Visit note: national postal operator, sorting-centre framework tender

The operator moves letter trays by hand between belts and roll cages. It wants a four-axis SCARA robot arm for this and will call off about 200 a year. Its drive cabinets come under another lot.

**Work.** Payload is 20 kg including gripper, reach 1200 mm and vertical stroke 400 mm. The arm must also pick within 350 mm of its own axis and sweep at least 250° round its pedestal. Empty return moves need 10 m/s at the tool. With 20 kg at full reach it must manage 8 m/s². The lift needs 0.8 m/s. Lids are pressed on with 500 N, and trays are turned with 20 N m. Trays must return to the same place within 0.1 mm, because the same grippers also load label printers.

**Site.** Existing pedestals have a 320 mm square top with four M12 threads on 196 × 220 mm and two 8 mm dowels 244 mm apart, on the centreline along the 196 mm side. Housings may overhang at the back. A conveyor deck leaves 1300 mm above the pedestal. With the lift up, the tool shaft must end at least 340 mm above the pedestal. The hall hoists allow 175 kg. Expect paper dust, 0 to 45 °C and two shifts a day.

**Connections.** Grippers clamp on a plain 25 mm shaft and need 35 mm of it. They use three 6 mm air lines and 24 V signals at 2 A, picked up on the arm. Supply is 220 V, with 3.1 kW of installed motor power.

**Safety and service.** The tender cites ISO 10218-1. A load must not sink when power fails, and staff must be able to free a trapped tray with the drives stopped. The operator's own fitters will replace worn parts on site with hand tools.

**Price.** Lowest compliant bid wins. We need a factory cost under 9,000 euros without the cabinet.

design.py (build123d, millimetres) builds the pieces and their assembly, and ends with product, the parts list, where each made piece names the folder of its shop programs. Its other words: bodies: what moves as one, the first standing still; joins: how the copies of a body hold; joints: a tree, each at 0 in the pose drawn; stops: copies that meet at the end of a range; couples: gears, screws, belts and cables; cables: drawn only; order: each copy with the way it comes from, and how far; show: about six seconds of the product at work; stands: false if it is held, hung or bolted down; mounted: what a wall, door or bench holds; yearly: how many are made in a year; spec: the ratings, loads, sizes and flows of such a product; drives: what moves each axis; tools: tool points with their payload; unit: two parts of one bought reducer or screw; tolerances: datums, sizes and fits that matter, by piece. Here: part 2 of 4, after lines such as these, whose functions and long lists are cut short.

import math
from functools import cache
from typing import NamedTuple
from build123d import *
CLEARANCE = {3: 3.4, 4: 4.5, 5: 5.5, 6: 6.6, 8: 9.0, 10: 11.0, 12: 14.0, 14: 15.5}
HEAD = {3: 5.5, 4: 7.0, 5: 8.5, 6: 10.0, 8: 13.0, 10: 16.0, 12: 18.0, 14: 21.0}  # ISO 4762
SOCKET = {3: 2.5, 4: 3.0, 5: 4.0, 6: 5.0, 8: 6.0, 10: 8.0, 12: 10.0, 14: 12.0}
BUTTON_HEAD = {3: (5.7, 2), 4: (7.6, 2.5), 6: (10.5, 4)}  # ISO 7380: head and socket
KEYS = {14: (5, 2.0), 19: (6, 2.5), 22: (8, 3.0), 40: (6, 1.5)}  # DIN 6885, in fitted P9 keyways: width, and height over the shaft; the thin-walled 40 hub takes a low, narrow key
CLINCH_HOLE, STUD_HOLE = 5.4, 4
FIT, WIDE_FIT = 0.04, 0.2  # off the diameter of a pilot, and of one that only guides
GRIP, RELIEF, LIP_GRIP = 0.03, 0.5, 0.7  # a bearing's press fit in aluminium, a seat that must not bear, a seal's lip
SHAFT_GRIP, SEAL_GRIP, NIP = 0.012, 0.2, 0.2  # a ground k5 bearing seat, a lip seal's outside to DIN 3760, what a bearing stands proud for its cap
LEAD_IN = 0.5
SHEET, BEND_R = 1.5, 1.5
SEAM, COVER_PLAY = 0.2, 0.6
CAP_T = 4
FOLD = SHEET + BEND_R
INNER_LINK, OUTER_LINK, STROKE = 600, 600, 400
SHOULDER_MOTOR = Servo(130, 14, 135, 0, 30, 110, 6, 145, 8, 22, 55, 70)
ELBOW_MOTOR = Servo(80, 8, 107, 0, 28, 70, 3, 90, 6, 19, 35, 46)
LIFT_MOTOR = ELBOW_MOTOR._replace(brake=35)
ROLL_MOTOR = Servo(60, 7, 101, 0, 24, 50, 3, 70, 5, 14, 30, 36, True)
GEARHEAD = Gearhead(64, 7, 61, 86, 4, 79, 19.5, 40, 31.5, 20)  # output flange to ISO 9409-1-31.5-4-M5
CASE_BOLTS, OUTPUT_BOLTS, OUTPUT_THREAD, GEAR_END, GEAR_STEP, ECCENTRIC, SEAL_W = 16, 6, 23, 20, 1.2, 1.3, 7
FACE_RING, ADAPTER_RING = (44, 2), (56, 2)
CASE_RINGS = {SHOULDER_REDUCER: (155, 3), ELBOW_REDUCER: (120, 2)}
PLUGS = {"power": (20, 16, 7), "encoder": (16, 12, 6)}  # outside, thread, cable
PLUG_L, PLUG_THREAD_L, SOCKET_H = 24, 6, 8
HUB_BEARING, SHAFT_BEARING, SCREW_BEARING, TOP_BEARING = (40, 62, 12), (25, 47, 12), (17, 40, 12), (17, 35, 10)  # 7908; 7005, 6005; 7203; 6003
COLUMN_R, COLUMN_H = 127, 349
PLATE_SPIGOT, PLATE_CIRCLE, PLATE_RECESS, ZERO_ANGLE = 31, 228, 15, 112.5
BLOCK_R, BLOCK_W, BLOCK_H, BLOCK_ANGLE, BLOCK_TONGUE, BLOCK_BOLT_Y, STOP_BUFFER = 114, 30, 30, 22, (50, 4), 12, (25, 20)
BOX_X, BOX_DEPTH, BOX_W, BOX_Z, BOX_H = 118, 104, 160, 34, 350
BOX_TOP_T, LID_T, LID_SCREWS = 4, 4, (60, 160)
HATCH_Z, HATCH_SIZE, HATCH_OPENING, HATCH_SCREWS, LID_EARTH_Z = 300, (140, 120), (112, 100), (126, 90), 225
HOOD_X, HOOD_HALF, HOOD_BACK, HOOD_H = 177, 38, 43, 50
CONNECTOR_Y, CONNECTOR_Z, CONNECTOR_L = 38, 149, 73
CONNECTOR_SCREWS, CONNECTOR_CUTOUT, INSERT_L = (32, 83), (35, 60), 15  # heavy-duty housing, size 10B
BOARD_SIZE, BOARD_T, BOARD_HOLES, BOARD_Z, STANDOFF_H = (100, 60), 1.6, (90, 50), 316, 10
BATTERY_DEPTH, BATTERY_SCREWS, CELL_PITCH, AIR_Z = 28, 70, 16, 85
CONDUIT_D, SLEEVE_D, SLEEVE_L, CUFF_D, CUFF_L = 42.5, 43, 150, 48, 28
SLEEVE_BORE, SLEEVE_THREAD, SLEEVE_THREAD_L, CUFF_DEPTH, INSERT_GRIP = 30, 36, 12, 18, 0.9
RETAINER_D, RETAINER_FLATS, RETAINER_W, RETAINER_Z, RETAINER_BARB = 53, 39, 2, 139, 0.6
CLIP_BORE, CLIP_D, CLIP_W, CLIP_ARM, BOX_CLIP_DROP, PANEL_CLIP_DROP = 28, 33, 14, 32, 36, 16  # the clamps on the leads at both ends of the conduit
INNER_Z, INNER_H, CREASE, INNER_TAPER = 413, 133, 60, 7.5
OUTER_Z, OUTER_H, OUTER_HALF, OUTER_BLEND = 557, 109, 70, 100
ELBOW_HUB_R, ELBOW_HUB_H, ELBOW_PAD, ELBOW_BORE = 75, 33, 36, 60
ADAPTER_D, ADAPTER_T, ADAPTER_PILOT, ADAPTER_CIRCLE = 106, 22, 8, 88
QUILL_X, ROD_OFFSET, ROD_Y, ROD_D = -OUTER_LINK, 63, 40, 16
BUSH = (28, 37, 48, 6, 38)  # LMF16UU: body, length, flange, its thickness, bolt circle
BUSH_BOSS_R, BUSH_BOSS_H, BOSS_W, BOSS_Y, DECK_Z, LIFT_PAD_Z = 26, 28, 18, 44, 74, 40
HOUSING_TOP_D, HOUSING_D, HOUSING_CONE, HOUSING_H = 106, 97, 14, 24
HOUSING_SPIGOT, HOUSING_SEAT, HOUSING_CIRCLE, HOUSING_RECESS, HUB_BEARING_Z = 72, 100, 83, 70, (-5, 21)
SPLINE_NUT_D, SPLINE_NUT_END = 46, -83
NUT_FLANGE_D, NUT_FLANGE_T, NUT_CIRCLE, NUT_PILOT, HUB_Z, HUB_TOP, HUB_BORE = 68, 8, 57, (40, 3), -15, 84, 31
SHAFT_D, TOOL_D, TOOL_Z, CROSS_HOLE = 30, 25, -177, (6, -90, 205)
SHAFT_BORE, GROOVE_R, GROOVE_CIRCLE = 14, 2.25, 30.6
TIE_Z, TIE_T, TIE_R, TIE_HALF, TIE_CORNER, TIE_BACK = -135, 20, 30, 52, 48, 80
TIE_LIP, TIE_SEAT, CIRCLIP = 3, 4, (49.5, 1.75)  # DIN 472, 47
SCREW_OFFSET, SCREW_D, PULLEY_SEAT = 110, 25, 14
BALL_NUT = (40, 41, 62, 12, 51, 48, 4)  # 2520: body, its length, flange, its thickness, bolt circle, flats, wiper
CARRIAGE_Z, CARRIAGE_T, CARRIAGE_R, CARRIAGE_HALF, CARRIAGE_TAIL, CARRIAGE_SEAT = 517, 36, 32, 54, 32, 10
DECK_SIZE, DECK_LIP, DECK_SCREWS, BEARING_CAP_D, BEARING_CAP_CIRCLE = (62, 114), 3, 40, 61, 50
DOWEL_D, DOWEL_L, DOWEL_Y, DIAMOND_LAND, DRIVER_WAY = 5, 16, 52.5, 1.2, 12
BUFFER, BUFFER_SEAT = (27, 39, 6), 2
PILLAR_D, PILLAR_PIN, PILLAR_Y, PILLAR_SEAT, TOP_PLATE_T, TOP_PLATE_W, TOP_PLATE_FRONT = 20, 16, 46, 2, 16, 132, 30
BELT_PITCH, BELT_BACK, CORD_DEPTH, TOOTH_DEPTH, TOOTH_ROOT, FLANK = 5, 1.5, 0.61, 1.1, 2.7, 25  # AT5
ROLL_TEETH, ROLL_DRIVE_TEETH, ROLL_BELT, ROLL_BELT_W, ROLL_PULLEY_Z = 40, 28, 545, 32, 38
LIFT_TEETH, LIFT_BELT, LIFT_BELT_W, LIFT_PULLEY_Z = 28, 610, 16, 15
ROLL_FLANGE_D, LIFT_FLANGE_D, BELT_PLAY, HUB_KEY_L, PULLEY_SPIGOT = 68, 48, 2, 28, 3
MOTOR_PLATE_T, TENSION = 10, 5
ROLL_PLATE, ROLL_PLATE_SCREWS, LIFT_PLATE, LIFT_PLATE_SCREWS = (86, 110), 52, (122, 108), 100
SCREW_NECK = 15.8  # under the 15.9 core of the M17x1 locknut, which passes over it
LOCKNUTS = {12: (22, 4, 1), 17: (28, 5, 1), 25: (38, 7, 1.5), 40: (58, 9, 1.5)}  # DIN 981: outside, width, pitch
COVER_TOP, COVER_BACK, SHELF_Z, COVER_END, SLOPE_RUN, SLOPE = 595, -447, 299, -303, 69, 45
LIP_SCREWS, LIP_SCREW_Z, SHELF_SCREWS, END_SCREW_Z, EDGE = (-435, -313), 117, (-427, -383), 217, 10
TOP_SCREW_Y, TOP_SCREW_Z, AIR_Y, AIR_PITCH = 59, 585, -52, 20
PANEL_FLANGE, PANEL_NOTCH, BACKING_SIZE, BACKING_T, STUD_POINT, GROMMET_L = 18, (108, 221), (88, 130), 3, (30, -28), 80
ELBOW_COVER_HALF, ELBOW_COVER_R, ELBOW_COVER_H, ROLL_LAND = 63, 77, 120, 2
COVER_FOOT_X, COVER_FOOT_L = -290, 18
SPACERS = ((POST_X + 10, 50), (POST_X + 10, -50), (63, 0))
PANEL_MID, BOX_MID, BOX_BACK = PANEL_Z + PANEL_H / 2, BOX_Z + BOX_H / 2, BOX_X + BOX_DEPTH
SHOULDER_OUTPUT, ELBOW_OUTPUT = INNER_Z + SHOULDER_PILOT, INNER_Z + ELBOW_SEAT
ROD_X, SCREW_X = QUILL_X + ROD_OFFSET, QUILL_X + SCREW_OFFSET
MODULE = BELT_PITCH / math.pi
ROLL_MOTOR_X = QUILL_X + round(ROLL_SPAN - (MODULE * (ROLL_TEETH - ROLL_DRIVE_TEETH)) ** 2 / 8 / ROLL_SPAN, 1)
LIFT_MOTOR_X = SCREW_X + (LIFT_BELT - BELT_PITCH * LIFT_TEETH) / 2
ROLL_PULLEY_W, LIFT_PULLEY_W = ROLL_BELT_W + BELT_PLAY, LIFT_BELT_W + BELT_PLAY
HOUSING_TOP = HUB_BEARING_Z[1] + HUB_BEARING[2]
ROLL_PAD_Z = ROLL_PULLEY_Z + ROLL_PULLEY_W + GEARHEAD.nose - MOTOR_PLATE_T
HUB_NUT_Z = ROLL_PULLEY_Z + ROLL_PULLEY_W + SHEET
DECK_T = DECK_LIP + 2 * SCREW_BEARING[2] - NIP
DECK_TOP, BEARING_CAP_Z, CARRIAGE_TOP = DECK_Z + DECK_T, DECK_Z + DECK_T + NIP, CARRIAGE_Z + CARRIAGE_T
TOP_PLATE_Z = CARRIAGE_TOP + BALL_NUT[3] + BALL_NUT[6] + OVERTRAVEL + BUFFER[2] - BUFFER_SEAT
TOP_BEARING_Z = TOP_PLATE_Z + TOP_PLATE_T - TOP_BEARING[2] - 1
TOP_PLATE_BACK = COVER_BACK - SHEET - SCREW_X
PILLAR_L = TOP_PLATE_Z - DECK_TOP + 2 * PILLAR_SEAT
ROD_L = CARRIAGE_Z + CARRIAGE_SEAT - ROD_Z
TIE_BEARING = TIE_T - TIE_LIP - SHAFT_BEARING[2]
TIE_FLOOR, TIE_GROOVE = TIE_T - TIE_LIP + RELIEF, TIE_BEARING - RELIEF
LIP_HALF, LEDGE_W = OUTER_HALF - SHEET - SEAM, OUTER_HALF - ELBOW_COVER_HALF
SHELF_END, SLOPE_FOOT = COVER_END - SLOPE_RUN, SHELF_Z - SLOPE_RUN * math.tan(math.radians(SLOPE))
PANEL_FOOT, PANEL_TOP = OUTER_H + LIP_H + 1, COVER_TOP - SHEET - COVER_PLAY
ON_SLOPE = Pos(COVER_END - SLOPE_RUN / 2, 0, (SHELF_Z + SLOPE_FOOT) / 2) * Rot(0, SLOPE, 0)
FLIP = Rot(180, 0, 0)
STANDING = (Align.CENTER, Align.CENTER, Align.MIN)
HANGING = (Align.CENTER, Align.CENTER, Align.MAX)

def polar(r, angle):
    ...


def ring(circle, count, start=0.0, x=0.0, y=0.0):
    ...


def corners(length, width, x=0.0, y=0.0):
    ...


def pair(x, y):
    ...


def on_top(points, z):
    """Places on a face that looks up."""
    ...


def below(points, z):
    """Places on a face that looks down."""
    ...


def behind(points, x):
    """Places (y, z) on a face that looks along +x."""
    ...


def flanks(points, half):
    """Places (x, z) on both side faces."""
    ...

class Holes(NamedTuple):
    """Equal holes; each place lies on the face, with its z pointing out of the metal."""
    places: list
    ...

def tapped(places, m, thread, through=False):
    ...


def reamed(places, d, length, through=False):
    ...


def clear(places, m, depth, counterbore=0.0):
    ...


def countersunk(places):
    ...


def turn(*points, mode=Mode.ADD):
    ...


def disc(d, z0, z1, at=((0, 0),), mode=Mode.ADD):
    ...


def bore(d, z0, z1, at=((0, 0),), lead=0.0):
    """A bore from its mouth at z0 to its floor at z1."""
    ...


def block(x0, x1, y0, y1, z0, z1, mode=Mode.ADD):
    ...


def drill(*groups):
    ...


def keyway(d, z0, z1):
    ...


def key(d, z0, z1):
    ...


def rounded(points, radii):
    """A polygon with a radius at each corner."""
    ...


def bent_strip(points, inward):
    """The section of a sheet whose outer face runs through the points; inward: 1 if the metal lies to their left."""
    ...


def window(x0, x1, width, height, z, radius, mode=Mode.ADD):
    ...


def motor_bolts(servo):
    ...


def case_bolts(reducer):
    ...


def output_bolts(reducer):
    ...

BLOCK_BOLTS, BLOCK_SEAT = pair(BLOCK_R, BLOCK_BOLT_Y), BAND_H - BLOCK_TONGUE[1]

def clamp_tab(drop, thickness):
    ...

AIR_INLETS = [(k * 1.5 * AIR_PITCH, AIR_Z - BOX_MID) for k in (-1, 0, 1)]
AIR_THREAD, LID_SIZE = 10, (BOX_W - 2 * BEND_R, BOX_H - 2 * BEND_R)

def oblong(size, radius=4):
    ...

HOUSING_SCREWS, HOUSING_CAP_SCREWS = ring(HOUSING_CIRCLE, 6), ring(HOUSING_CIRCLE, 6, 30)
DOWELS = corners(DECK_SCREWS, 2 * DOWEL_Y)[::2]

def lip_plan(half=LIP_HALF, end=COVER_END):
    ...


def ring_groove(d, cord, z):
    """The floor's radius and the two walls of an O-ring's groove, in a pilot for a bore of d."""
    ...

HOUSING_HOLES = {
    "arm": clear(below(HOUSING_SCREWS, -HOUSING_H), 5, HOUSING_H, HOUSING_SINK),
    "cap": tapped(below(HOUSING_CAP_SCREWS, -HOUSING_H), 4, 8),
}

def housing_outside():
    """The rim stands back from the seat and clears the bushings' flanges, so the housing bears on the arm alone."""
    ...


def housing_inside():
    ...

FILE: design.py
def make_spline_housing():
    with BuildPart() as housing:
        turn(*housing_outside(), *housing_inside())
        drill(*HOUSING_HOLES.values())
    return housing.part


HOUSING_CAP_HOLES = countersunk(on_top(HOUSING_CAP_SCREWS, CAP_T))
BEARING_CAP_HOLES = countersunk(on_top(ring(BEARING_CAP_CIRCLE, 4, 45), CAP_T))
HOUSING_CAP_BORE, BEARING_CAP_BORE = SPLINE_NUT_D + 1, SCREW_D + 2


def ring_outside(d, length):
    return [(d / 2 - LEAD_IN, 0), (d / 2, LEAD_IN), (d / 2, length - LEAD_IN), (d / 2 - LEAD_IN, length)]


def turned_ring(d, inside, length, *holes):
    with BuildPart() as part:
        turn((inside / 2, 0), *ring_outside(d, length), (inside / 2, length))
        drill(*holes)
    return part.part


def make_housing_cap():
    return turned_ring(HOUSING_D, HOUSING_CAP_BORE, CAP_T, HOUSING_CAP_HOLES)


HUB_HOLES = tapped(below(ring(NUT_CIRCLE, 6), HUB_Z), 5, NUT_FLANGE_T, True)
HUB_KEY_Z, HUB_KEY_DEPTH = ROLL_PULLEY_Z + ROLL_PULLEY_W / 2, 2.5


def hub_outside():
    r, seat, flange, top = HUB_BEARING[0] / 2, (HUB_BEARING[0] + SHAFT_GRIP) / 2, NUT_FLANGE_D / 2, HUB_Z + NUT_FLANGE_T
    return [(flange - LEAD_IN, HUB_Z), (flange, HUB_Z + LEAD_IN), (flange, top), (seat + 3, top), (seat + 3, HUB_BEARING_Z[0]), (seat, HUB_BEARING_Z[0]), (seat, HOUSING_TOP),
            (r - FIT / 2, HOUSING_TOP + 1), (r - FIT / 2, HUB_NUT_Z - 3.5), (r - 1.1, HUB_NUT_Z - 3.5), (r - 1.1, HUB_NUT_Z - 0.5), (r, HUB_NUT_Z - 0.5), (r, HUB_TOP - 1), (r - 1, HUB_TOP)]


def hub_inside():
    pilot, floor = NUT_PILOT[0] / 2, HUB_Z + NUT_PILOT[1] + 0.5
    return [(HUB_BORE / 2, HUB_TOP), (HUB_BORE / 2, floor), (pilot, floor), (pilot, HUB_Z + LEAD_IN), (pilot + LEAD_IN, HUB_Z)]


def hub_key_plan():
    with BuildSketch(Plane.YZ.offset(HUB_BEARING[0] / 2 - HUB_KEY_DEPTH)) as plan:
        SlotOverall(HUB_KEY_L, KEYS[HUB_BEARING[0]][0], rotation=90)
    return plan.sketch


def make_spline_hub():
    with BuildPart() as hub:
        turn(*hub_outside(), *hub_inside())
        extrude(Pos(0, 0, HUB_KEY_Z) * hub_key_plan(), 2 * HUB_KEY_DEPTH, mode=Mode.SUBTRACT)
        drill(HUB_HOLES)
    return hub.part


SPACER_SIZE = (HUB_BEARING[0] + 7, HUB_BEARING[0] + 0.2, ROLL_PULLEY_Z - SHEET - HOUSING_TOP)


def make_pulley_spacer():
    return turned_ring(*SPACER_SIZE)


def inner_spacer(bearing, length):
    """Between the inner rings of a back-to-back pair, and ground to the shoulder between the outer ones: the locknut clamps solid, and the pair keeps the preload it is sold with."""
    return bearing[0] + 6, bearing[0] + 0.1, length


HUB_SPACER = inner_spacer(HUB_BEARING, HUB_BEARING_Z[1] - HUB_BEARING_Z[0] - HUB_BEARING[2])
CARRIAGE_SPACER = inner_spacer(SHAFT_BEARING, CARRIAGE_T - 2 * SHAFT_BEARING[2])


def make_hub_bearing_spacer():
    return turned_ring(*HUB_SPACER)


def make_carriage_bearing_spacer():
    return turned_ring(*CARRIAGE_SPACER)


def tip_radius(teeth):
    return teeth * MODULE / 2 - CORD_DEPTH


class Pulley(NamedTuple):
    teeth: int
    width: float
    bore: int
    screw_z: float = 0

    @property
    def set_screw(self):
        return tapped(behind([(0, self.screw_z)], tip_radius(self.teeth)), 4, tip_radius(self.teeth) - self.bore / 2 - 1, True)


ROLL_PULLEY = Pulley(ROLL_TEETH, ROLL_PULLEY_W, HUB_BEARING[0])
LIFT_PULLEY = Pulley(LIFT_TEETH, LIFT_PULLEY_W, PULLEY_SEAT)
LIFT_DRIVE_PULLEY = Pulley(LIFT_TEETH, LIFT_PULLEY_W, LIFT_MOTOR.shaft, 10)


def toothed_bar(teeth):
    """The section of AT5 pulley bar."""
    tip, lean, root = tip_radius(teeth), math.tan(math.radians(FLANK)), TOOTH_ROOT / 2
    mouth = root + (TOOTH_DEPTH + 1) * lean
    gap = rounded([(tip - TOOTH_DEPTH, -root), (tip + 1, -mouth), (tip + 1, mouth), (tip - TOOTH_DEPTH, root)], [0] * 4)
    with BuildSketch() as bar:
        Circle(tip)
        with PolarLocations(0, teeth):
            add(gap, mode=Mode.SUBTRACT)
    return bar.sketch


def pulley(p):
    with BuildPart() as wheel:
        extrude(toothed_bar(p.teeth), p.width)
        bore(p.bore, 0, p.width, lead=LEAD_IN)
        bore(p.bore, p.width, 0, lead=LEAD_IN)
        keyway(p.bore, 0, p.width)
        if p.screw_z:
            drill(p.set_screw)
    return wheel.part


def make_roll_pulley():
    return pulley(ROLL_PULLEY)


DRIVE_PULLEY_BOLTS = ring(GEARHEAD.output_circle, 4, 45)
DRIVE_PULLEY_HOLES = clear(below(DRIVE_PULLEY_BOLTS, 0), 5, ROLL_PULLEY_W)


def drive_pulley_spigot():
    r, top = (GEARHEAD.centring - FIT) / 2, ROLL_PULLEY_W + PULLEY_SPIGOT
    return [(r - LEAD_IN, top), (r, top - LEAD_IN), (r, ROLL_PULLEY_W)]


def make_roll_drive_pulley():
    """Centred and bolted on the gearhead's output flange. It has no flanges of its own, and so goes into the belt from above."""
    with BuildPart() as wheel:
        extrude(toothed_bar(ROLL_DRIVE_TEETH), ROLL_PULLEY_W)
        turn((0, ROLL_PULLEY_W + PULLEY_SPIGOT), *drive_pulley_spigot(), (0, ROLL_PULLEY_W))
        drill(DRIVE_PULLEY_HOLES)
    return wheel.part


def make_lift_pulley():
    return pulley(LIFT_PULLEY)


def make_lift_drive_pulley():
    return pulley(LIFT_DRIVE_PULLEY)


def flat_ring(d, inside, thickness):
    with BuildPart() as part:
        disc(d, 0, thickness)
        bore(inside, 0, thickness)
    return part.part


def make_roll_pulley_flange():
    return flat_ring(ROLL_FLANGE_D, ROLL_PULLEY.bore + 0.4, SHEET)


# The lift belt runs under a flange on the screw's pulley and over one on the motor's, so that the screw goes into it from above.
def make_lift_pulley_flange():
    return flat_ring(LIFT_FLANGE_D, LIFT_PULLEY.bore + 0.3, SHEET)


def make_lift_drive_flange():
    return flat_ring(LIFT_FLANGE_D, CLEARANCE[6], SHEET)


GEARHEAD_BOLTS = ring(GEARHEAD.circle, 8, 22.5)
ROLL_PLATE_HOLES = tapped(on_top(GEARHEAD_BOLTS, MOTOR_PLATE_T), 4, MOTOR_PLATE_T, True)
LIFT_PLATE_HOLES = tapped(on_top(motor_bolts(LIFT_MOTOR), MOTOR_PLATE_T), LIFT_MOTOR.bolt, MOTOR_PLATE_T, True)


def tension_slots(screws):
    with BuildSketch() as slots:
        with Locations(*corners(screws, 2 * BOSS_Y)):
            SlotCenterToCenter(TENSION, CLEARANCE[6])
    return slots.sketch


def motor_plate(size, screws, drive, holes):
    """Slides on its slots to tension the belt."""
    with BuildPart() as plate:
        extrude(oblong(size), MOTOR_PLATE_T)
        extrude(tension_slots(screws), MOTOR_PLATE_T, mode=Mode.SUBTRACT)
        bore(drive.pilot, MOTOR_PLATE_T, 0, lead=LEAD_IN)
        drill(holes)
    return plate.part


def make_roll_motor_plate():
    return motor_plate(ROLL_PLATE, ROLL_PLATE_SCREWS, GEARHEAD, ROLL_PLATE_HOLES)


def make_lift_motor_plate():
    return motor_plate(LIFT_PLATE, LIFT_PLATE_SCREWS, LIFT_MOTOR, LIFT_PLATE_HOLES)


# ================================================================ lift axis
PILLARS, ROD_POINTS, NUT_POINT = pair(0, PILLAR_Y), pair(ROD_OFFSET, ROD_Y), ((SCREW_OFFSET, 0),)
SCREW_WAY, BUFFER_SEAT_D = SCREW_BEARING[1] - 6, BUFFER[1] + 0.5
DECK_HOLES = {
    "arm": clear(on_top(corners(DECK_SCREWS, 2 * BOSS_Y), DECK_T), 6, DECK_T),
    "dowels": reamed(on_top(DOWELS, DECK_T), DOWEL_D, DECK_T, True),
    "cap": tapped(on_top(ring(BEARING_CAP_CIRCLE, 4, 45), DECK_T), 4, 8),
    "pillars": clear(below(PILLARS, 0), 8, DECK_T, 9),
}


def make_lift_base():
    """Holds the ball screw's fixed bearings and the two pillars; a dowel and a diamond pin place it to the quill's bore."""
    with BuildPart() as deck:
        extrude(oblong(DECK_SIZE), DECK_T)
        bore(SCREW_BEARING[1], DECK_T, DECK_LIP, lead=LEAD_IN)
        bore(SCREW_WAY, DECK_T, 0)
        bore(PILLAR_PIN, DECK_T, DECK_T - PILLAR_SEAT - RELIEF, at=PILLARS)
        drill(*DECK_HOLES.values())
    return deck.part


def make_bearing_cap():
    with BuildPart() as cap:
        add(turned_ring(BEARING_CAP_D, BEARING_CAP_BORE, CAP_T, BEARING_CAP_HOLES))
        bore(BUFFER_SEAT_D, CAP_T, CAP_T - BUFFER_SEAT)
    return cap.part


def make_lift_buffer():
    return flat_ring(BUFFER[1], BUFFER[0], BUFFER[2])


def end_holes(length):
    return tapped([Pos(0, 0, length), FLIP], 8, 19)


def pillar_outside():
    r, pin, c = PILLAR_D / 2, (PILLAR_PIN - FIT) / 2, LEAD_IN
    end = [(pin - c, 0), (pin, c), (pin, PILLAR_SEAT), (r, PILLAR_SEAT)]
    return end + [(x, PILLAR_L - z) for x, z in end[::-1]]


def make_lift_pillar():
    with BuildPart() as pillar:
        turn((0, 0), *pillar_outside(), (0, PILLAR_L))
        drill(end_holes(PILLAR_L))
    return pillar.part


TOP_PLATE_HOLES = {
    "pillars": clear(on_top(PILLARS, TOP_PLATE_T), 8, TOP_PLATE_T, 8),
    "driver": Holes(on_top(corners(DECK_SCREWS, 2 * BOSS_Y), TOP_PLATE_T), DRIVER_WAY, TOP_PLATE_T),  # over the lift base's screws
    "panel": tapped(behind([(side * TOP_SCREW_Y, TOP_SCREW_Z - TOP_PLATE_Z) for side in (-1, 1)], TOP_PLATE_BACK), 4, 9),
}


def top_plate_plan():
    return Pos((TOP_PLATE_BACK - TOP_PLATE_FRONT) / 2, 0) * oblong((TOP_PLATE_BACK + TOP_PLATE_FRONT, TOP_PLATE_W), 3)


TOP_PLATE_LIP = TOP_BEARING_Z - TOP_PLATE_Z - 1


def make_lift_top_plate():
    """The top bearing floats in its bore, so the screw is located by the fixed pair alone."""
    with BuildPart() as plate:
        extrude(top_plate_plan(), TOP_PLATE_T)
        bore(TOP_BEARING[1], TOP_PLATE_T, TOP_PLATE_LIP, lead=LEAD_IN)
        bore(BEARING_CAP_BORE, TOP_PLATE_T, 0)
        bore(BUFFER_SEAT_D, 0, BUFFER_SEAT)
        bore(PILLAR_PIN, 0, PILLAR_SEAT + RELIEF, at=PILLARS)
        drill(*TOP_PLATE_HOLES.values())
    return plate.part


BALL_NUT_BOLTS = [polar(BALL_NUT[4] / 2, a + b) for a in (0, 180) for b in (-45, 0, 45)]
CARRIAGE_HOLES = {
    "rods": clear(on_top(ROD_POINTS, CARRIAGE_T), 8, CARRIAGE_T, 10),
    "nut": tapped(on_top([(SCREW_OFFSET + x, y) for x, y in BALL_NUT_BOLTS], CARRIAGE_T), 6, 15),
}


def nosed_plan(radius, points, radii):
    """A round nose about the origin, tangents to the first point, and on through the others; symmetric about x."""
    x, y = points[0]
    touch = polar(radius, math.degrees(math.atan2(y, x) + math.acos(radius / math.hypot(x, y))))
    way = [touch, *points, *((u, -v) for u, v in points[::-1]), (touch[0], -touch[1])]
    with BuildSketch() as plan:
        add(rounded(way[::-1], [0, *radii, *radii[::-1], 0]))
        with BuildLine():
            ThreePointArc(touch, (-radius, 0), way[-1])
            Line(way[-1], touch)
        make_face()
    return plan.sketch


def carriage_plan():
    waist, tail = ROD_OFFSET + 12, SCREW_OFFSET + CARRIAGE_TAIL + 1
    return nosed_plan(CARRIAGE_R, [(ROD_OFFSET - 8, CARRIAGE_HALF), (waist, CARRIAGE_HALF), (waist + 12, CARRIAGE_TAIL), (tail, CARRIAGE_TAIL)], [12, 10, 12, 12])


def make_carriage():
    with BuildPart() as carriage:
        extrude(carriage_plan(), CARRIAGE_T, dir=(0, 0, 1))
        bore(SHAFT_BEARING[1] - GRIP, CARRIAGE_T, CARRIAGE_T - SHAFT_BEARING[2], lead=LEAD_IN)
        bore(SHAFT_BEARING[1] - GRIP, 0, SHAFT_BEARING[2], lead=LEAD_IN)
        bore(SHAFT_BEARING[1] - 6, 0, CARRIAGE_T)
        bore(BALL_NUT[0], CARRIAGE_T, 0, at=NUT_POINT, lead=LEAD_IN)
        bore(ROD_D, 0, CARRIAGE_SEAT, at=ROD_POINTS, lead=LEAD_IN)
        drill(*CARRIAGE_HOLES.values())
    return carriage.part


def make_guide_rod():
    with BuildPart() as rod:
        turn((0, 0), *ring_outside(ROD_D, ROD_L), (0, ROD_L))
        drill(end_holes(ROD_L))
    return rod.part


TIE_HOLES = clear(below(ROD_POINTS, 0), 8, TIE_T, 8.5)
TIE_WAY = SHAFT_D + 4


def tie_plan():
    return nosed_plan(TIE_R, [(TIE_CORNER, TIE_HALF), (TIE_BACK, TIE_HALF)], [1, 1])


def make_tie_plate():
    """Its bearing floats between lip and circlip, so the shaft hangs on the carriage alone."""
    with BuildPart() as plate:
        extrude(tie_plan(), TIE_T, dir=(0, 0, 1))
        bore(SHAFT_BEARING[1], 0, TIE_FLOOR, lead=LEAD_IN)
        bore(TIE_WAY, 0, TIE_T)
        bore(CIRCLIP[0], TIE_GROOVE, TIE_GROOVE - CIRCLIP[1] - 0.1)
        bore(ROD_D, TIE_T, TIE_T - TIE_SEAT, at=ROD_POINTS, lead=LEAD_IN)
        drill(TIE_HOLES)
    return plate.part


# ================================================================ covers, in the outer arm's coordinates
COVER_EDGE = [(COVER_BACK, COVER_TOP - SHEET), (COVER_BACK, SHELF_Z), (SHELF_END, SHELF_Z), (COVER_END, SLOPE_FOOT), (COVER_END, OUTER_H)]
PANEL_NUTS = [*((x, SHELF_Z - EDGE) for x in SHELF_SCREWS), (COVER_END - EDGE, END_SCREW_Z)]
COVER_SCREWS = PANEL_NUTS + [(x, LIP_SCREW_Z) for x in LIP_SCREWS]
SHELF_FLANGE, END_FLANGE = (COVER_BACK + 9, SHELF_END - 4), (PANEL_FOOT, SLOPE_FOOT - 5)
AIR_OUTLETS, USER_POINT, USER_THREAD = [(k * AIR_PITCH, AIR_Y) for k in (-1, 0, 1)], (0, -AIR_Y - 2), 16
BUTTON_POINT, BUTTON_THREAD, BUTTON_TAIL = (28, USER_POINT[1]), 12, 20
SLOPE_HOLES = (([(0, 0)], SLEEVE_THREAD + 0.5), (AIR_OUTLETS, AIR_THREAD + 0.5), ([USER_POINT], USER_THREAD + 0.5), ([BUTTON_POINT], BUTTON_THREAD + 0.5))


def make_tall_cover():
    with BuildPart() as cover:
        extrude(Pos(0, 0, OUTER_H) * lip_plan(OUTER_HALF), COVER_TOP - SHEET - OUTER_H, dir=(0, 0, 1))
        extrude(lip_plan(OUTER_HALF - SHEET, 0), COVER_TOP, dir=(0, 0, 1), mode=Mode.SUBTRACT)
        behind_edge = rounded([(COVER_BACK, COVER_TOP), *COVER_EDGE[1:4], (0, SLOPE_FOOT), (0, COVER_TOP)], [0] * 6)
        extrude(Plane.XZ * behind_edge, 2 * OUTER_HALF, dir=(0, 1, 0), both=True, mode=Mode.SUBTRACT)
        drill(clear(flanks(COVER_SCREWS, OUTER_HALF), 5, SHEET))
    return cover.part


def make_tall_cover_top():
    with BuildPart() as top:
        extrude(lip_plan(OUTER_HALF, COVER_BACK), SHEET, dir=(0, 0, 1))
    return top.part


def make_entry_panel():
    """Closes the back of the tall cover, and takes the conduit, the air outlets, the user's socket and the brake's release button."""
    half, relief = OUTER_HALF - SHEET, FOLD + SHEET
    with BuildPart() as panel:
        extrude(Plane.XZ * bent_strip([(COVER_BACK, PANEL_TOP), *COVER_EDGE[1:4], (COVER_END, PANEL_FOOT)], -1), half - COVER_PLAY, dir=(0, 1, 0), both=True)
        for side in (-1, 1):
            block(SHELF_FLANGE[0] - SHEET, SHELF_FLANGE[1] + SHEET, side * (half - relief), side * half, SHELF_Z - FOLD, SHELF_Z, Mode.SUBTRACT)
            block(COVER_END - FOLD, COVER_END, side * (half - relief), side * half, PANEL_FOOT, END_FLANGE[1] + SHEET, Mode.SUBTRACT)
        shelf = bent_strip([(-half, SHELF_Z - PANEL_FLANGE), (-half, SHELF_Z), (half, SHELF_Z), (half, SHELF_Z - PANEL_FLANGE)], -1)
        extrude(Plane.YZ.offset(SHELF_FLANGE[0]) * shelf, SHELF_FLANGE[1] - SHELF_FLANGE[0], dir=(1, 0, 0))
        end = bent_strip([(COVER_END - PANEL_FLANGE, -half), (COVER_END, -half), (COVER_END, half), (COVER_END - PANEL_FLANGE, half)], 1)
        extrude(Pos(0, 0, END_FLANGE[0]) * end, END_FLANGE[1] - END_FLANGE[0], dir=(0, 0, 1))
        window(COVER_END - SHEET, COVER_END, PANEL_NOTCH[0], 2 * (PANEL_NOTCH[1] - PANEL_FOOT), PANEL_FOOT, 8, Mode.SUBTRACT)
        drill(Holes(flanks(PANEL_NUTS, half), CLINCH_HOLE, SHEET), clear(behind([(side * TOP_SCREW_Y, TOP_SCREW_Z) for side in (-1, 1)], COVER_BACK), 5, SHEET),
              *(Holes([ON_SLOPE * Pos(*p) for p in points], d, SHEET) for points, d in SLOPE_HOLES))
    return panel.part


def make_backing_plate():
    """Lies under the panel's slope, clamped by the fittings' nuts, and takes the conduit's leverage."""
    with BuildPart() as plate:
        extrude(oblong(BACKING_SIZE), BACKING_T)
        for points, d in (*SLOPE_HOLES, ([STUD_POINT], STUD_HOLE)):
            bore(d, 0, BACKING_T, at=points)
    return plate.part


def make_panel_clamp_tab():
    return clamp_tab(PANEL_CLIP_DROP, BACKING_T)


# The elbow cover's blend meets its boss through a short straight, which the rolls need
ELBOW_COVER_FRONT = COVER_END + 0.5
_SPAN, _RISE = ELBOW_COVER_R + OUTER_BLEND, ELBOW_COVER_HALF + OUTER_BLEND
BLEND_ANGLE = math.degrees(math.acos(_RISE / math.hypot(_SPAN, ROLL_LAND)) - math.atan2(ROLL_LAND, _SPAN))
BLEND_X = -math.sqrt(_SPAN ** 2 + ROLL_LAND ** 2 - _RISE ** 2)


def elbow_cover_plan(inset=0.0):
    half, r = ELBOW_COVER_HALF - inset, ELBOW_COVER_R - inset
    u, v = polar(OUTER_BLEND + inset, BLEND_ANGLE - 90)
    x, y = polar(r, 90 + BLEND_ANGLE)
    with BuildSketch() as plan:
        with BuildLine():
            Polyline((BLEND_X, half), (ELBOW_COVER_FRONT, half), (ELBOW_COVER_FRONT, -half), (BLEND_X, -half))
            for side in (1, -1):
                blend = TangentArc((BLEND_X, side * half), (BLEND_X + u, side * (_RISE + v)), tangent=(1, 0))
                Line(blend @ 1, (x, side * y))
            ThreePointArc((x, y), (r, 0), (x, -y))
        make_face()
    return plan.sketch


def make_elbow_cover():
    with BuildPart() as cover:
        extrude(elbow_cover_plan(), ELBOW_COVER_H, dir=(0, 0, 1))
        extrude(elbow_cover_plan(SHEET), ELBOW_COVER_H, dir=(0, 0, 1), mode=Mode.SUBTRACT)
    return cover.part


def make_elbow_cover_top():
    with BuildPart() as top:
        extrude(elbow_cover_plan(), SHEET, dir=(0, 0, 1))
        drill(clear(on_top(SPACERS, SHEET), 5, SHEET))
    return top.part


def make_elbow_cover_foot():
    """Holds the cover's open end down on the arm's ledge."""
    with BuildPart() as foot:
        Box(COVER_FOOT_L, LEDGE_W, SHEET, align=STANDING)
        drill(clear([Pos(0, 0, SHEET)], 3, SHEET))
    return foot.part


# ================================================================ standard parts
def hexagon(flats, z0, z1, mode=Mode.ADD):
    with BuildSketch(Plane.XY.offset(z0)) as plan:
        RegularPolygon(flats / 2, 6, major_radius=False)
    extrude(plan.sketch, z1 - z0, mode=mode)


def shank(m, length):
    c = min(0.12 * m, 0.6)
    return [(0, -length), (m / 2 - c, -length), (m / 2, c - length)]


@cache
def make_cap_screw(m, length):
    r = HEAD[m] / 2
    with BuildPart() as screw:
        turn(*shank(m, length), (m / 2, 0), (r, 0), (r, 0.9 * m), (r - 0.09 * m, m), (0, m))
        hexagon(SOCKET[m], 0.45 * m, m, Mode.SUBTRACT)
    return screw.part


@cache
def make_button_screw(m=4, length=8):
    r, h = BUTTON_HEAD[m][0] / 2, 0.55 * m
    with BuildPart() as screw:
        turn(*shank(m, length), (m / 2, 0), (r, 0), (r, 0.15 * h), (0.91 * r, 0.4 * h), (0.68 * r, 0.77 * h), (0.41 * r + 0.2, h), (0, h))
        hexagon(BUTTON_HEAD[m][1], 0.4 * h, h, Mode.SUBTRACT)
    return screw.part


@cache
def make_sunk_screw(length=10):
    with BuildPart() as screw:
        turn(*shank(4, length), (2, -2.48), (4.48, 0), (0, 0))
        hexagon(2.5, -1.76, 0, Mode.SUBTRACT)
    return screw.part


def make_set_screw(m, length=6):
    with BuildPart() as screw:
        turn(*shank(m, length), (m / 2, 0), (0, 0))
        hexagon(m / 2, -0.58 * m, 0, Mode.SUBTRACT)
    return screw.part


def make_dowel():
    with BuildPart() as pin:
        turn((0, 0), *ring_outside(DOWEL_D, DOWEL_L), (0, DOWEL_L))
    return pin.part


def make_diamond_pin():
    """Its head is relieved along x, toward the round dowel, and so takes up the error in the holes' distance."""
    r, tight, land, middle = (DOWEL_D - FIT / 2) / 2, DOWEL_D + SHAFT_GRIP, DIAMOND_LAND / 2, DOWEL_L / 2
    with BuildPart() as pin:
        turn((0, 0), *ring_outside(tight, DOWEL_L)[:2], (tight / 2, middle), (r, middle), *ring_outside(2 * r, DOWEL_L)[2:], (0, DOWEL_L))
        with BuildSketch(Plane.XY.offset(middle)):
            Circle(DOWEL_D)
            Polygon((r - 0.5, 0), (land, r), (-land, r), (0.5 - r, 0), (-land, -r), (land, -r), align=None, mode=Mode.SUBTRACT)
            Rectangle(DIAMOND_LAND, DOWEL_D + 1, mode=Mode.SUBTRACT)
        extrude(amount=middle, mode=Mode.SUBTRACT)
    return pin.part


def make_hex_nut(thread, flats, height):
    with BuildPart() as nut:
        hexagon(flats, 0, height)
        bore(thread, 0, height)
    return nut.part


def make_clinch_stud(length=10):
    with BuildPart() as stud:
        turn(*((r, -z) for r, z in shank(4, length)), (2, 0), (0, 0))
    return stud.part


def make_clinch_nut():
    with BuildPart() as nut:
        turn((2, -0.9), (CLINCH_HOLE / 2, -0.9), (CLINCH_HOLE / 2, 0), (3.95, 0), (3.95, 2), (2, 2))
    return nut.part


def make_locknut(thread):
    d, width, _ = LOCKNUTS[thread]
    with BuildPart() as nut:
        turn((thread / 2, 0), (d / 2 - 2.5, 0), (d / 2, 1.5), (d / 2, width), (thread / 2, width))
        with PolarLocations(d / 2, 4):
            Box(4, 4, width, align=STANDING, mode=Mode.SUBTRACT)
    return nut.part


def make_spacer(m, flats, length, stud, depth):
    with BuildPart() as spacer:
        hexagon(flats, 0, length)
        disc(m, -stud, 0)
        bore(m, length, length - depth)
    return spacer.part


COVER_SPACER, BOARD_SPACER = (4, 8, ELBOW_COVER_H, 7.5, 10), (3, 5.5, STANDOFF_H, 6, 6)


# Bearings are an inner and an outer ring; balls, cages and seals are left off
def race(size):
    return size[0] / 2 + 0.16 * (size[1] - size[0])


@cache
def make_inner_ring(size):
    return flat_ring(2 * race(size), size[0], size[2])


@cache
def make_outer_ring(size):
    r, land, w = race(size) + 0.03, size[1] / 2 - 0.15 * (size[1] - size[0]), size[2]
    with BuildPart() as outer:
        turn((r, 0.3), (land, 0.3), (land, 0), (size[1] / 2, 0), (size[1] / 2, w), (land, w), (land, w - 0.3), (r, w - 0.3))
    return outer.part


def make_o_ring(inside, cord):
    with BuildPart() as seal:
        Torus((inside + cord) / 2, cord / 2)
    return seal.part


def make_lip_seal(shaft, outside):
    r, big = shaft / 2, outside / 2
    with BuildPart() as seal:
        turn((r + 0.8, 0), (big, 0), (big, SEAL_W), (big - 1.5, SEAL_W), (big - 1.5, 1.5), (r + 2.2, 1.5), (r + 2.2, SEAL_W - 1), (r + 0.8, SEAL_W - 1), (r - LIP_GRIP, SEAL_W - 2), (r - LIP_GRIP, SEAL_W - 2.6))
    return seal.part


def make_circlip():
    with BuildPart() as clip:
        add(flat_ring(CIRCLIP[0], SHAFT_BEARING[1] - 5, CIRCLIP[1]))
        block(0, CIRCLIP[0], -4, 4, 0, CIRCLIP[1], Mode.SUBTRACT)
    return clip.part


def make_hub_key():
    with BuildPart() as part:
        extrude(hub_key_plan(), HUB_KEY_DEPTH + KEYS[HUB_BEARING[0]][1])
    return part.part


def make_stop_buffer():
    r, length = STOP_BUFFER[0] / 2, STOP_BUFFER[1]
    with BuildPart() as buffer:
        turn(*shank(8, 12), (4, 0), (r, 0), (r, length - 2), (r - 2, length), (0, length))
    return buffer.part

def make_belt(teeth, other, span, width):
    """The belt's back, which lies on the tips of both pulleys; its teeth are left off."""
    with BuildPart() as belt:
        for grow, mode in ((BELT_BACK, Mode.ADD), (0.01, Mode.SUBTRACT)):
            a, b = tip_radius(teeth) + grow, tip_radius(other) + grow
            angle = math.degrees(math.acos((a - b) / span))
            (x0, y0), (x1, y1) = polar(a, angle), polar(b, angle)
            with BuildSketch():
                with BuildLine():
                    ThreePointArc((x0, y0), (-a, 0), (x0, -y0))
                    ThreePointArc((span + x1, y1), (span + b, 0), (span + x1, -y1))
                    for side in (1, -1):
                        Line((x0, side * y0), (span + x1, side * y1))
                make_face()
            extrude(amount=width, dir=(0, 0, 1), mode=mode)
    return belt.part


BUSH_SINK = 4


def make_linear_bushing():
    with BuildPart() as bushing:
        disc(BUSH[0], 0, BUSH[1])
        disc(BUSH[2], 0, BUSH[3])
        bore(ROD_D + FIT, 0, BUSH[1], lead=LEAD_IN)
        drill(clear(below(ring(BUSH[4], 4), 0), 4, BUSH[3], BUSH_SINK))
    return bushing.part


SHAFT_TOP, SHAFT_SHOULDER, NUT_SINK = CARRIAGE_TOP + 10, TIE_Z + TIE_T - TIE_LIP, 5


def make_spline_shaft():
    """Its head is a push fit in the carriage's bearings, so that the lift comes off it for a new belt. The cross hole takes the gauge for the roll's zero."""
    r, end, seat, tie = SHAFT_D / 2, TOOL_D / 2, (SHAFT_BEARING[0] + SHAFT_GRIP) / 2, TIE_Z + TIE_BEARING
    with BuildPart() as shaft:
        turn((SHAFT_BORE / 2, TOOL_Z), (end - LEAD_IN, TOOL_Z), (end, TOOL_Z + LEAD_IN), (end, tie - 1), (seat, tie), (seat, SHAFT_SHOULDER), (r, SHAFT_SHOULDER),
             (r, CARRIAGE_Z), (end, CARRIAGE_Z), (end, SHAFT_TOP - 1), (end - 1, SHAFT_TOP), (SHAFT_BORE / 2, SHAFT_TOP))
        bore(2 * GROOVE_R, SPLINE_NUT_END, CARRIAGE_Z + 1, at=ring(GROOVE_CIRCLE, 4, 45))
        drill(Holes([Rot(0, 0, CROSS_HOLE[2]) * behind([(0, CROSS_HOLE[1])], r)[0]], CROSS_HOLE[0], r))
    return shaft.part


def make_spline_nut():
    top = HUB_Z + NUT_PILOT[1]
    with BuildPart() as nut:
        turn((0, SPLINE_NUT_END), (SPLINE_NUT_D / 2 - LEAD_IN, SPLINE_NUT_END), (SPLINE_NUT_D / 2, SPLINE_NUT_END + LEAD_IN), (SPLINE_NUT_D / 2, HUB_Z), (0, HUB_Z))
        disc(NUT_FLANGE_D, HUB_Z - NUT_FLANGE_T, HUB_Z)
        disc(NUT_PILOT[0] - FIT, HUB_Z, top)
        bore(SHAFT_D + 2 * FIT, SPLINE_NUT_END, top)
        disc(2 * GROOVE_R - FIT, SPLINE_NUT_END + 4, top - 4, at=ring(GROOVE_CIRCLE, 4, 45))
        drill(clear(below(ring(NUT_CIRCLE, 6), HUB_Z - NUT_FLANGE_T), 5, NUT_FLANGE_T, NUT_SINK))
    return nut.part


SCREW_END, SCREW_TOP, SCREW_BEARING_Z = LIFT_PULLEY_Z - 5, TOP_BEARING_Z + TOP_BEARING[2], DECK_Z + DECK_LIP
SCREW_SHOULDER, SCREW_THREAD_Z = LIFT_PULLEY_Z + LIFT_PULLEY_W + SHEET, DECK_Z - 5


def make_ball_screw():
    """The ball track is left off."""
    seat, journal, collar, r = PULLEY_SEAT / 2, SCREW_BEARING[0] / 2, SCREW_BEARING[0] / 2 + 2.5, SCREW_D / 2
    tight, neck, shoulder = journal + SHAFT_GRIP / 2, SCREW_NECK / 2, TOP_BEARING_Z
    with BuildPart() as screw:
        turn((0, SCREW_END), (6, SCREW_END), (6, LIFT_PULLEY_Z + 1), (seat, LIFT_PULLEY_Z + 1), (seat, SCREW_SHOULDER), (neck, SCREW_SHOULDER), (neck, SCREW_THREAD_Z),
             (journal, SCREW_THREAD_Z), (journal, BEARING_CAP_Z), (collar, BEARING_CAP_Z), (collar, BEARING_CAP_Z + CAP_T), (r, BEARING_CAP_Z + CAP_T), (r, TOP_PLATE_Z - 1), (collar, TOP_PLATE_Z - 1),
             (collar, shoulder), (tight, shoulder), (tight, SCREW_TOP - LEAD_IN), (tight - LEAD_IN, SCREW_TOP), (0, SCREW_TOP))
        add(Pos(0, 0, LIFT_PULLEY_Z) * make_screw_key(), mode=Mode.SUBTRACT)
    return screw.part


def make_screw_key():
    width, height = KEYS[PULLEY_SEAT]
    with BuildPart() as part:
        block(PULLEY_SEAT / 2 - 3, PULLEY_SEAT / 2 + height, -width / 2, width / 2, 2, LIFT_PULLEY_W - 2)
    return part.part


def make_ball_nut():
    body, length, flange, thick, _, flats, wiper = BALL_NUT
    with BuildPart() as nut:
        disc(flange, 0, thick)
        block(-flange, flange, -flats / 2, flats / 2, 0, thick, Mode.INTERSECT)
        disc(body - FIT, -length, thick + wiper)
        bore(SCREW_D + 2 * FIT, -length, thick + wiper)
        drill(clear(on_top(BALL_NUT_BOLTS, thick), 6, thick))
    return nut.part


# Servo motors: the mounting face is z = 0, and the shaft points up.
def sockets(servo):
    """Where the power and encoder plugs screw in."""
    out, tail = servo.frame / 2, servo.length + servo.brake
    if servo.side_plugs:
        return {"power": Pos(0, -out - 12, 22 - servo.length), "encoder": Pos(0, out + 12, -tail - 4)}
    return dict(zip(PLUGS, behind([(0, 20 - servo.length), (0, -tail - 11)], out + SOCKET_H)))


def socket(servo, kind):
    d, thread, _ = PLUGS[kind]
    with Locations(sockets(servo)[kind]):
        Box(d + 4, *((38, 16) if servo.side_plugs else (d + 4, 16)), align=HANGING)
        Cylinder(thread / 2, PLUG_THREAD_L + 1.5, align=HANGING, mode=Mode.SUBTRACT)
    if servo.side_plugs:
        for side in (-1, 1):
            block(-d, d, side * (servo.frame / 2 + 24), side * servo.frame, -2 * servo.length, 0, Mode.SUBTRACT)


def frame(servo, z0, z1, flat):
    """A length of the motor's square frame, with its corners cut back to flat from the axis."""
    with BuildSketch(Plane.XY.offset(z0)) as plan:
        Rectangle(servo.frame, servo.frame)
        Rectangle(2 * flat, 2 * flat, rotation=45, mode=Mode.INTERSECT)
    extrude(plan.sketch, z1 - z0)


def waist(servo):
    return servo.circle / 2 - HEAD[servo.bolt] / 2 - 1.5


def make_stator(servo):
    with BuildPart() as stator:
        frame(servo, -servo.flange, 0, servo.circle / 2 + servo.bolt + 1)
        frame(servo, -servo.length, -servo.flange, waist(servo))
        disc(servo.pilot - FIT, 0, servo.pilot_h)
        socket(servo, "power")
        bore(servo.rotor + 1, -servo.flange - 10, 14 - servo.length)
        bore(servo.shaft + 2 * FIT, servo.pilot_h, -servo.length)
        drill(clear(on_top(motor_bolts(servo), 0), servo.bolt, servo.flange))
    return stator.part


def make_rotor(servo, tapped_end=False):
    tail = servo.length + servo.brake + servo.encoder - 8
    with BuildPart() as rotor:
        disc(servo.shaft, -tail, servo.shaft_l)
        disc(servo.rotor, -servo.flange - 10.1, 14.1 - servo.length)
        disc(servo.frame / 2, -tail, 2 - tail)
        if servo.brake:
            disc(servo.frame - 24, -servo.length - 5, -servo.length - 9)
        key(servo.shaft, servo.pilot_h + 7, servo.shaft_l - 2)
        if tapped_end:
            bore(6, servo.shaft_l, servo.shaft_l - 14)
    return rotor.part


def make_brake(servo):
    with BuildPart() as brake:
        frame(servo, -servo.length - servo.brake, -servo.length, waist(servo))
        bore(servo.frame - 22, -servo.length, -servo.length - 9.2)
        bore(servo.shaft + 2, -servo.length, -servo.length - servo.brake)
    return brake.part


def make_encoder(servo):
    top, r = -servo.length - servo.brake, waist(servo) - 1
    with BuildPart() as encoder:
        turn((0, top - servo.encoder), (r - 3, top - servo.encoder), (r, top - servo.encoder + 3), (r, top), (0, top))
        socket(servo, "encoder")
        bore(servo.frame / 2 + 4, top, top - servo.encoder + 5)
    return encoder.part


def make_plug(kind):
    """It is pushed in on its key and held by a threaded ring; drawn as one threaded solid."""
    d, thread, cable = PLUGS[kind]
    with BuildPart() as plug:
        turn((0, -PLUG_THREAD_L), (thread / 2, -PLUG_THREAD_L), (thread / 2, 0), (d / 2, 0), (d / 2, PLUG_L - 10), (cable / 2 + 2, PLUG_L), (cable / 2, PLUG_L), (cable / 2, 6), (0, 6))
    return plug.part


# The planetary gearhead: its planets and teeth are left off
def make_gearhead_case():
    g = GEARHEAD
    with BuildPart() as case:
        disc(g.flange, -g.flange_t, 0)
        disc(g.pilot - FIT, -38, g.pilot_h)
        disc(g.output + 15, 0, g.nose - 3.5)
        frame(ROLL_MOTOR, -g.length, -38, ROLL_MOTOR.circle / 2 + ROLL_MOTOR.bolt + 1)
        for d, z0, z1 in ((g.output + 2 * FIT, g.nose, -4), (48, -4, -26), (30, -26, -g.length), (ROLL_MOTOR.pilot, -g.length, ROLL_MOTOR.pilot_h + 0.5 - g.length)):
            bore(d, z0, z1)
        bore(CLEARANCE[4], 0, -g.flange_t, at=GEARHEAD_BOLTS)
        bore(ROLL_MOTOR.bolt, -g.length, 12 - g.length, at=motor_bolts(ROLL_MOTOR))
    return case.part


def make_gearhead_output():
    g = GEARHEAD
    with BuildPart() as output:
        disc(g.output, -5, g.nose)
        disc(47, -4.1, -25.9)
        bore(10, -26, -11)
        bore(g.centring, g.nose, g.nose - PULLEY_SPIGOT - 1)
        bore(5, g.nose, g.nose - 8, at=DRIVE_PULLEY_BOLTS)
    return output.part


def make_gearhead_input():
    mouth, floor = 5 - GEARHEAD.length, ROLL_MOTOR.shaft_l - GEARHEAD.length
    with BuildPart() as hub:
        disc(30 - 2 * FIT, mouth, -26.1)
        disc(9, -27, -12)
        bore(ROLL_MOTOR.shaft, mouth, floor)
        keyway(ROLL_MOTOR.shaft, mouth, floor)
    return hub.part


# Cycloidal reducers: the output face is z = 0, and the motor lies below. Flange, length, screws, ratio and torque are those of the size named;
# the bolt circles are assumed, and teeth, lobes and pins are left off
def main_bearings(u):
    return [-u.plate, 9 - u.length]


def discs(u):
    return [-u.plate - 1 - u.disc, -u.plate - 2 - 2 * u.disc]


def posts(u):
    """The pillars that join the carrier's two plates, through the discs."""
    return [polar(u.crank_circle / 2, angle) for angle in (60, 120, 240, 300)]


def case_ring_z(u):
    return 8 - u.length


def make_reducer_case(u):
    r, seat, low = (u.case - FIT) / 2, u.bearing[1] / 2, main_bearings(u)[1] + u.bearing[2]
    floor, far, near = ring_groove(u.case, CASE_RINGS[u][1], case_ring_z(u))
    with BuildPart() as case:
        turn((seat, -u.nose_h), (r, -u.nose_h), (r, -u.flange_at), (u.flange / 2, -u.flange_at), (u.flange / 2, -u.flange_at - u.flange_t), (r, -u.flange_at - u.flange_t),
             (r, near), (floor, near), (floor, far), (r, far), (r, 1 - u.length), (r - 1, -u.length),
             (seat, -u.length), (seat, low), (seat - 4, low), (seat - 4, -u.plate), (seat, -u.plate))
        drill(clear(on_top(case_bolts(u), -u.flange_at), u.bolt, u.flange_t, u.sunk))
    return case.part


def make_reducer_carrier(u):
    low, w = main_bearings(u)[1], u.bearing[2]
    with BuildPart() as carrier:
        disc(u.nose - FIT, 0, w - u.plate)
        disc(u.bearing[0], 0, -u.plate)
        disc(u.bearing[0], low, low + w)
        disc(0.45 * u.gear, low, -u.plate, at=posts(u))
        bore(u.gear - 2 * GEAR_STEP + 1, 0, -u.length)
        bore(0.4 * u.gear, 4 - u.plate, -u.length, at=ring(u.crank_circle, 2))
        bore(u.output_bolt, 0, -OUTPUT_THREAD, at=output_bolts(u))
        turn((FACE_RING[0] / 2 - 0.3, 0), (FACE_RING[0] / 2 + 2.5, 0), (FACE_RING[0] / 2 + 2.5, -1.5), (FACE_RING[0] / 2 - 0.3, -1.5), mode=Mode.SUBTRACT)
    return carrier.part


def make_cycloid_disc(u):
    with BuildPart() as wheel:
        disc(u.bearing[1] - 9 - 2 * ECCENTRIC, 0, u.disc, at=[(ECCENTRIC, 0)])
        bore(u.gear + 4, 0, u.disc, at=[(ECCENTRIC, 0)])
        bore(0.55 * u.gear, 0, u.disc, at=ring(u.crank_circle, 2, x=ECCENTRIC))
        bore(0.45 * u.gear + 3, 0, u.disc, at=[(x + ECCENTRIC, y) for x, y in posts(u)])
    return wheel.part


def make_crankshaft(u):
    with BuildPart() as crank:
        disc(0.4 * u.gear, 4 - u.plate, 1 - u.length)
        disc(u.crank_circle - u.gear + 2 * GEAR_STEP - 0.4, 1 - u.length, 8 - u.length)
        for z, side in zip(discs(u), (1, -1)):
            disc(0.55 * u.gear, z, z + u.disc, at=[(side * ECCENTRIC, 0)])
    return crank.part


def make_input_gear(u):
    """In the motor's coordinates. The toothed end passes inside the input seal's lip, and a taper leads the lip up onto its land."""
    tip, land, teeth = u.motor.shaft_l, u.gear / 2, u.gear / 2 - GEAR_STEP
    with BuildPart() as gear:
        turn((0, tip - u.gear_bore), (land, tip - u.gear_bore), (land, u.gear_land), (teeth, u.gear_land + 3), (teeth, tip + GEAR_END - 1), (teeth - 1, tip + GEAR_END), (0, tip + GEAR_END))
        bore(u.motor.shaft, tip - u.gear_bore, tip, lead=LEAD_IN)
        keyway(u.motor.shaft, tip - u.gear_bore, tip)
        bore(CLEARANCE[6], tip, tip + GEAR_END)
    return gear.part


def make_connector():
    """A heavy-duty connector; the insert stands through the lid. Housing and plugged-on hood are one solid."""
    with BuildPart() as connector:
        extrude(oblong((CONNECTOR_SCREWS[1] + 10, CONNECTOR_SCREWS[0] + 12)), CAP_T)
        loft([Pos(0, 0, z) * oblong(size, 5) for z, size in ((CAP_T, (74, 43)), (23, (74, 43)), (CONNECTOR_L, (47, 40)))], ruled=True)
        extrude(oblong((CONNECTOR_CUTOUT[1] - 2, CONNECTOR_CUTOUT[0] - 2)), -INSERT_L)
        drill(clear(on_top(corners(*CONNECTOR_SCREWS[::-1]), CAP_T), 4, CAP_T))
    return connector.part


AIR_TAIL, TUBE_D = 14, 6


def make_air_fitting():
    with BuildPart() as fitting:
        hexagon(14, 0, 6)
        turn((0, -AIR_TAIL), (AIR_THREAD / 2, -AIR_TAIL), (AIR_THREAD / 2, 0), (6.5, 0), (6.5, 15), (5.5, 15), (5.5, 18), (0, 18))
        bore(TUBE_D, 18, -AIR_TAIL)
    return fitting.part


BUNDLE = list(zip(ring(21, 9) + ring(7, 2, 90), (6, 7, 6, 7, 4, 6, 6, 6, 6, 7, 6)))  # each lead's place in the conduit, and its diameter


def make_cable_insert():
    """Seals round the leads at each end of the conduit."""
    with BuildPart() as insert:
        disc(SLEEVE_BORE + INSERT_GRIP, 0, SLEEVE_THREAD_L)
        for place, d in BUNDLE:
            bore(d, 0, SLEEVE_THREAD_L, at=[place])
    return insert.part


def make_cable_clip():
    """Goes round the bundle, which runs along y, and draws it tight when its ear is screwed down on z = 0."""
    with BuildPart() as clip:
        with BuildSketch(Plane.XZ):
            Rectangle(CLIP_ARM + CLIP_W / 2, 2, align=(Align.MIN, Align.MIN))
            with Locations((0, CLIP_D / 2)):
                Circle(CLIP_D / 2)
                Circle(CLIP_BORE / 2, mode=Mode.SUBTRACT)
        extrude(amount=CLIP_W / 2, both=True)
        drill(clear([Pos(CLIP_ARM, 0, 2)], 5, 2))
    return clip.part


def make_conduit_retainer():
    """A fork that is pushed through the cuff's two slots once the conduit is in. Its legs lie in a corrugation, where the conduit is drawn smooth."""
    with BuildPart() as fork:
        with BuildSketch() as cuff:
            Circle(CUFF_D / 2 + 0.1)
            Rectangle(RETAINER_FLATS + 0.1, RETAINER_D, mode=Mode.INTERSECT)
        with BuildSketch() as plan:
            Circle(RETAINER_D / 2)
            add(cuff.sketch, mode=Mode.SUBTRACT)
            Rectangle(RETAINER_FLATS - 2 * RETAINER_BARB, RETAINER_D, align=(Align.CENTER, Align.MAX), mode=Mode.SUBTRACT)
        extrude(plan.sketch, RETAINER_W - 0.2)
    return fork.part


def make_edge_grommet():
    """Covers an edge of sheet that runs along z, with the metal toward +y."""
    with BuildPart() as strip:
        block(-2, 2, -1, 3, 0, GROMMET_L)
        block(-SHEET / 2, SHEET / 2, 0, 3, 0, GROMMET_L, Mode.SUBTRACT)
    return strip.part


def make_user_socket():
    with BuildPart() as part:
        turn((0, -AIR_TAIL), (USER_THREAD / 2, -AIR_TAIL), (USER_THREAD / 2, 0), (10, 0), (10, 3), (8, 3), (8, 12), (6.5, 12), (6.5, 4), (0, 4))
    return part.part


def make_brake_button():
    """Body and plunger are one solid."""
    with BuildPart() as button:
        turn((0, -BUTTON_TAIL), (BUTTON_THREAD / 2, -BUTTON_TAIL), (BUTTON_THREAD / 2, 0), (7.5, 0), (7.5, 3), (5, 3), (5, 1), (4.5, 1), (4.5, 2.5), (0, 2.5))
    return button.part


CELL_D, CELL_L, HOLDER_T = 14.3, 50.3, 7


def make_battery_holder():
    with BuildPart() as holder:
        block(-BATTERY_SCREWS / 2 - 6, BATTERY_SCREWS / 2 + 6, -6, 6, 0, HOLDER_T)
        block(-CELL_L / 2 - 3, CELL_L / 2 + 3, -CELL_PITCH - 1, CELL_PITCH + 1, 0, 15)
        block(-CELL_L / 2, CELL_L / 2, -CELL_PITCH + 0.8, CELL_PITCH - 0.8, 2, 15, Mode.SUBTRACT)
        bore(4, 0, HOLDER_T, at=ring(BATTERY_SCREWS, 2))
    return holder.part


def make_cell():
    with BuildPart() as cell:
        disc(CELL_D, 0, CELL_L - 1.2)
        disc(5.1, 0, CELL_L)
    return cell.part


def make_earth_lug():
    with BuildPart() as lug:
        disc(9, 0, 1)
        block(0, 8, -2.5, 2.5, 0, 1)
        block(7, 17, -2.5, 2.5, 0, 5)
        bore(4.3, 0, 1)
    return lug.part


# ================================================================ where things stand
ON_PLATE, INNER = Pos(0, 0, COLUMN_H), Pos(0, 0, INNER_Z)
OUTER = Pos(-INNER_LINK, 0, OUTER_Z)
ON_BOX, ON_HOOD = Pos(BOX_BACK, 0, BOX_MID), Pos(HOOD_X, 0, BOX_Z + BOX_H)
ON_BOARD = Location(Plane((BOX_X + STANDOFF_H, 0, BOARD_Z), x_dir=(0, -1, 0), z_dir=(1, 0, 0)))
ON_BATTERY = Location(Plane((BOX_BACK - BATTERY_DEPTH, BOX_W / 2 - SHEET, HATCH_Z), x_dir=(0, 0, 1), z_dir=(0, -1, 0)))
ON_BLOCK = ON_PLATE * Pos(0, 0, BLOCK_SEAT)
J1_UNIT, J2_UNIT = Pos(0, 0, SHOULDER_OUTPUT), Pos(-INNER_LINK, 0, ELBOW_OUTPUT) * FLIP
ON_QUILL, ON_SCREW = OUTER * Pos(QUILL_X, 0), OUTER * Pos(SCREW_X, 0)
ON_ROLL, ON_LIFT = OUTER * Pos(ROLL_MOTOR_X, 0), OUTER * Pos(LIFT_MOTOR_X, 0) * Rot(0, 0, 180)
J1_MOTOR = Pos(0, 0, COLUMN_H - PLATE_SPIGOT)
J2_MOTOR = OUTER * Pos(0, 0, ELBOW_PAD + ADAPTER_T) * Rot(0, 180, 0)
J3_MOTOR = ON_LIFT * Pos(0, 0, LIFT_PAD_Z + MOTOR_PLATE_T) * FLIP
J4_GEAR = ON_ROLL * Pos(0, 0, ROLL_PAD_Z + MOTOR_PLATE_T) * FLIP
J4_MOTOR = J4_GEAR * Pos(0, 0, -GEARHEAD.length)
MOTORS = {"Shoulder": (SHOULDER_MOTOR, J1_MOTOR), "Elbow": (ELBOW_MOTOR, J2_MOTOR), "Lift": (LIFT_MOTOR, J3_MOTOR), "Roll": (ROLL_MOTOR, J4_MOTOR)}
SLEEVES = [ON_HOOD * Pos(0, 0, HOOD_H), OUTER * ON_SLOPE]
AIR_FITTINGS = [ON_BOX * p for p in behind(AIR_INLETS, LID_T)] + [OUTER * ON_SLOPE * Pos(*p) for p in AIR_OUTLETS]
USER_SOCKET, BRAKE_BUTTON = (OUTER * ON_SLOPE * Pos(*p) for p in (USER_POINT, BUTTON_POINT))
UNDER_BACKING = Pos(0, 0, -SHEET - BACKING_T) * FLIP
CLIP_DEPTHS = (HOOD_H + BOX_TOP_T + BOX_CLIP_DROP, SHEET + BACKING_T + PANEL_CLIP_DROP)  # below the sleeves' shoulders
CLIPS = [at * Location(Plane((-CLIP_D / 2, 0, -depth), x_dir=(0, 1, 0), z_dir=(1, 0, 0))) for at, depth in zip(SLEEVES, CLIP_DEPTHS)]
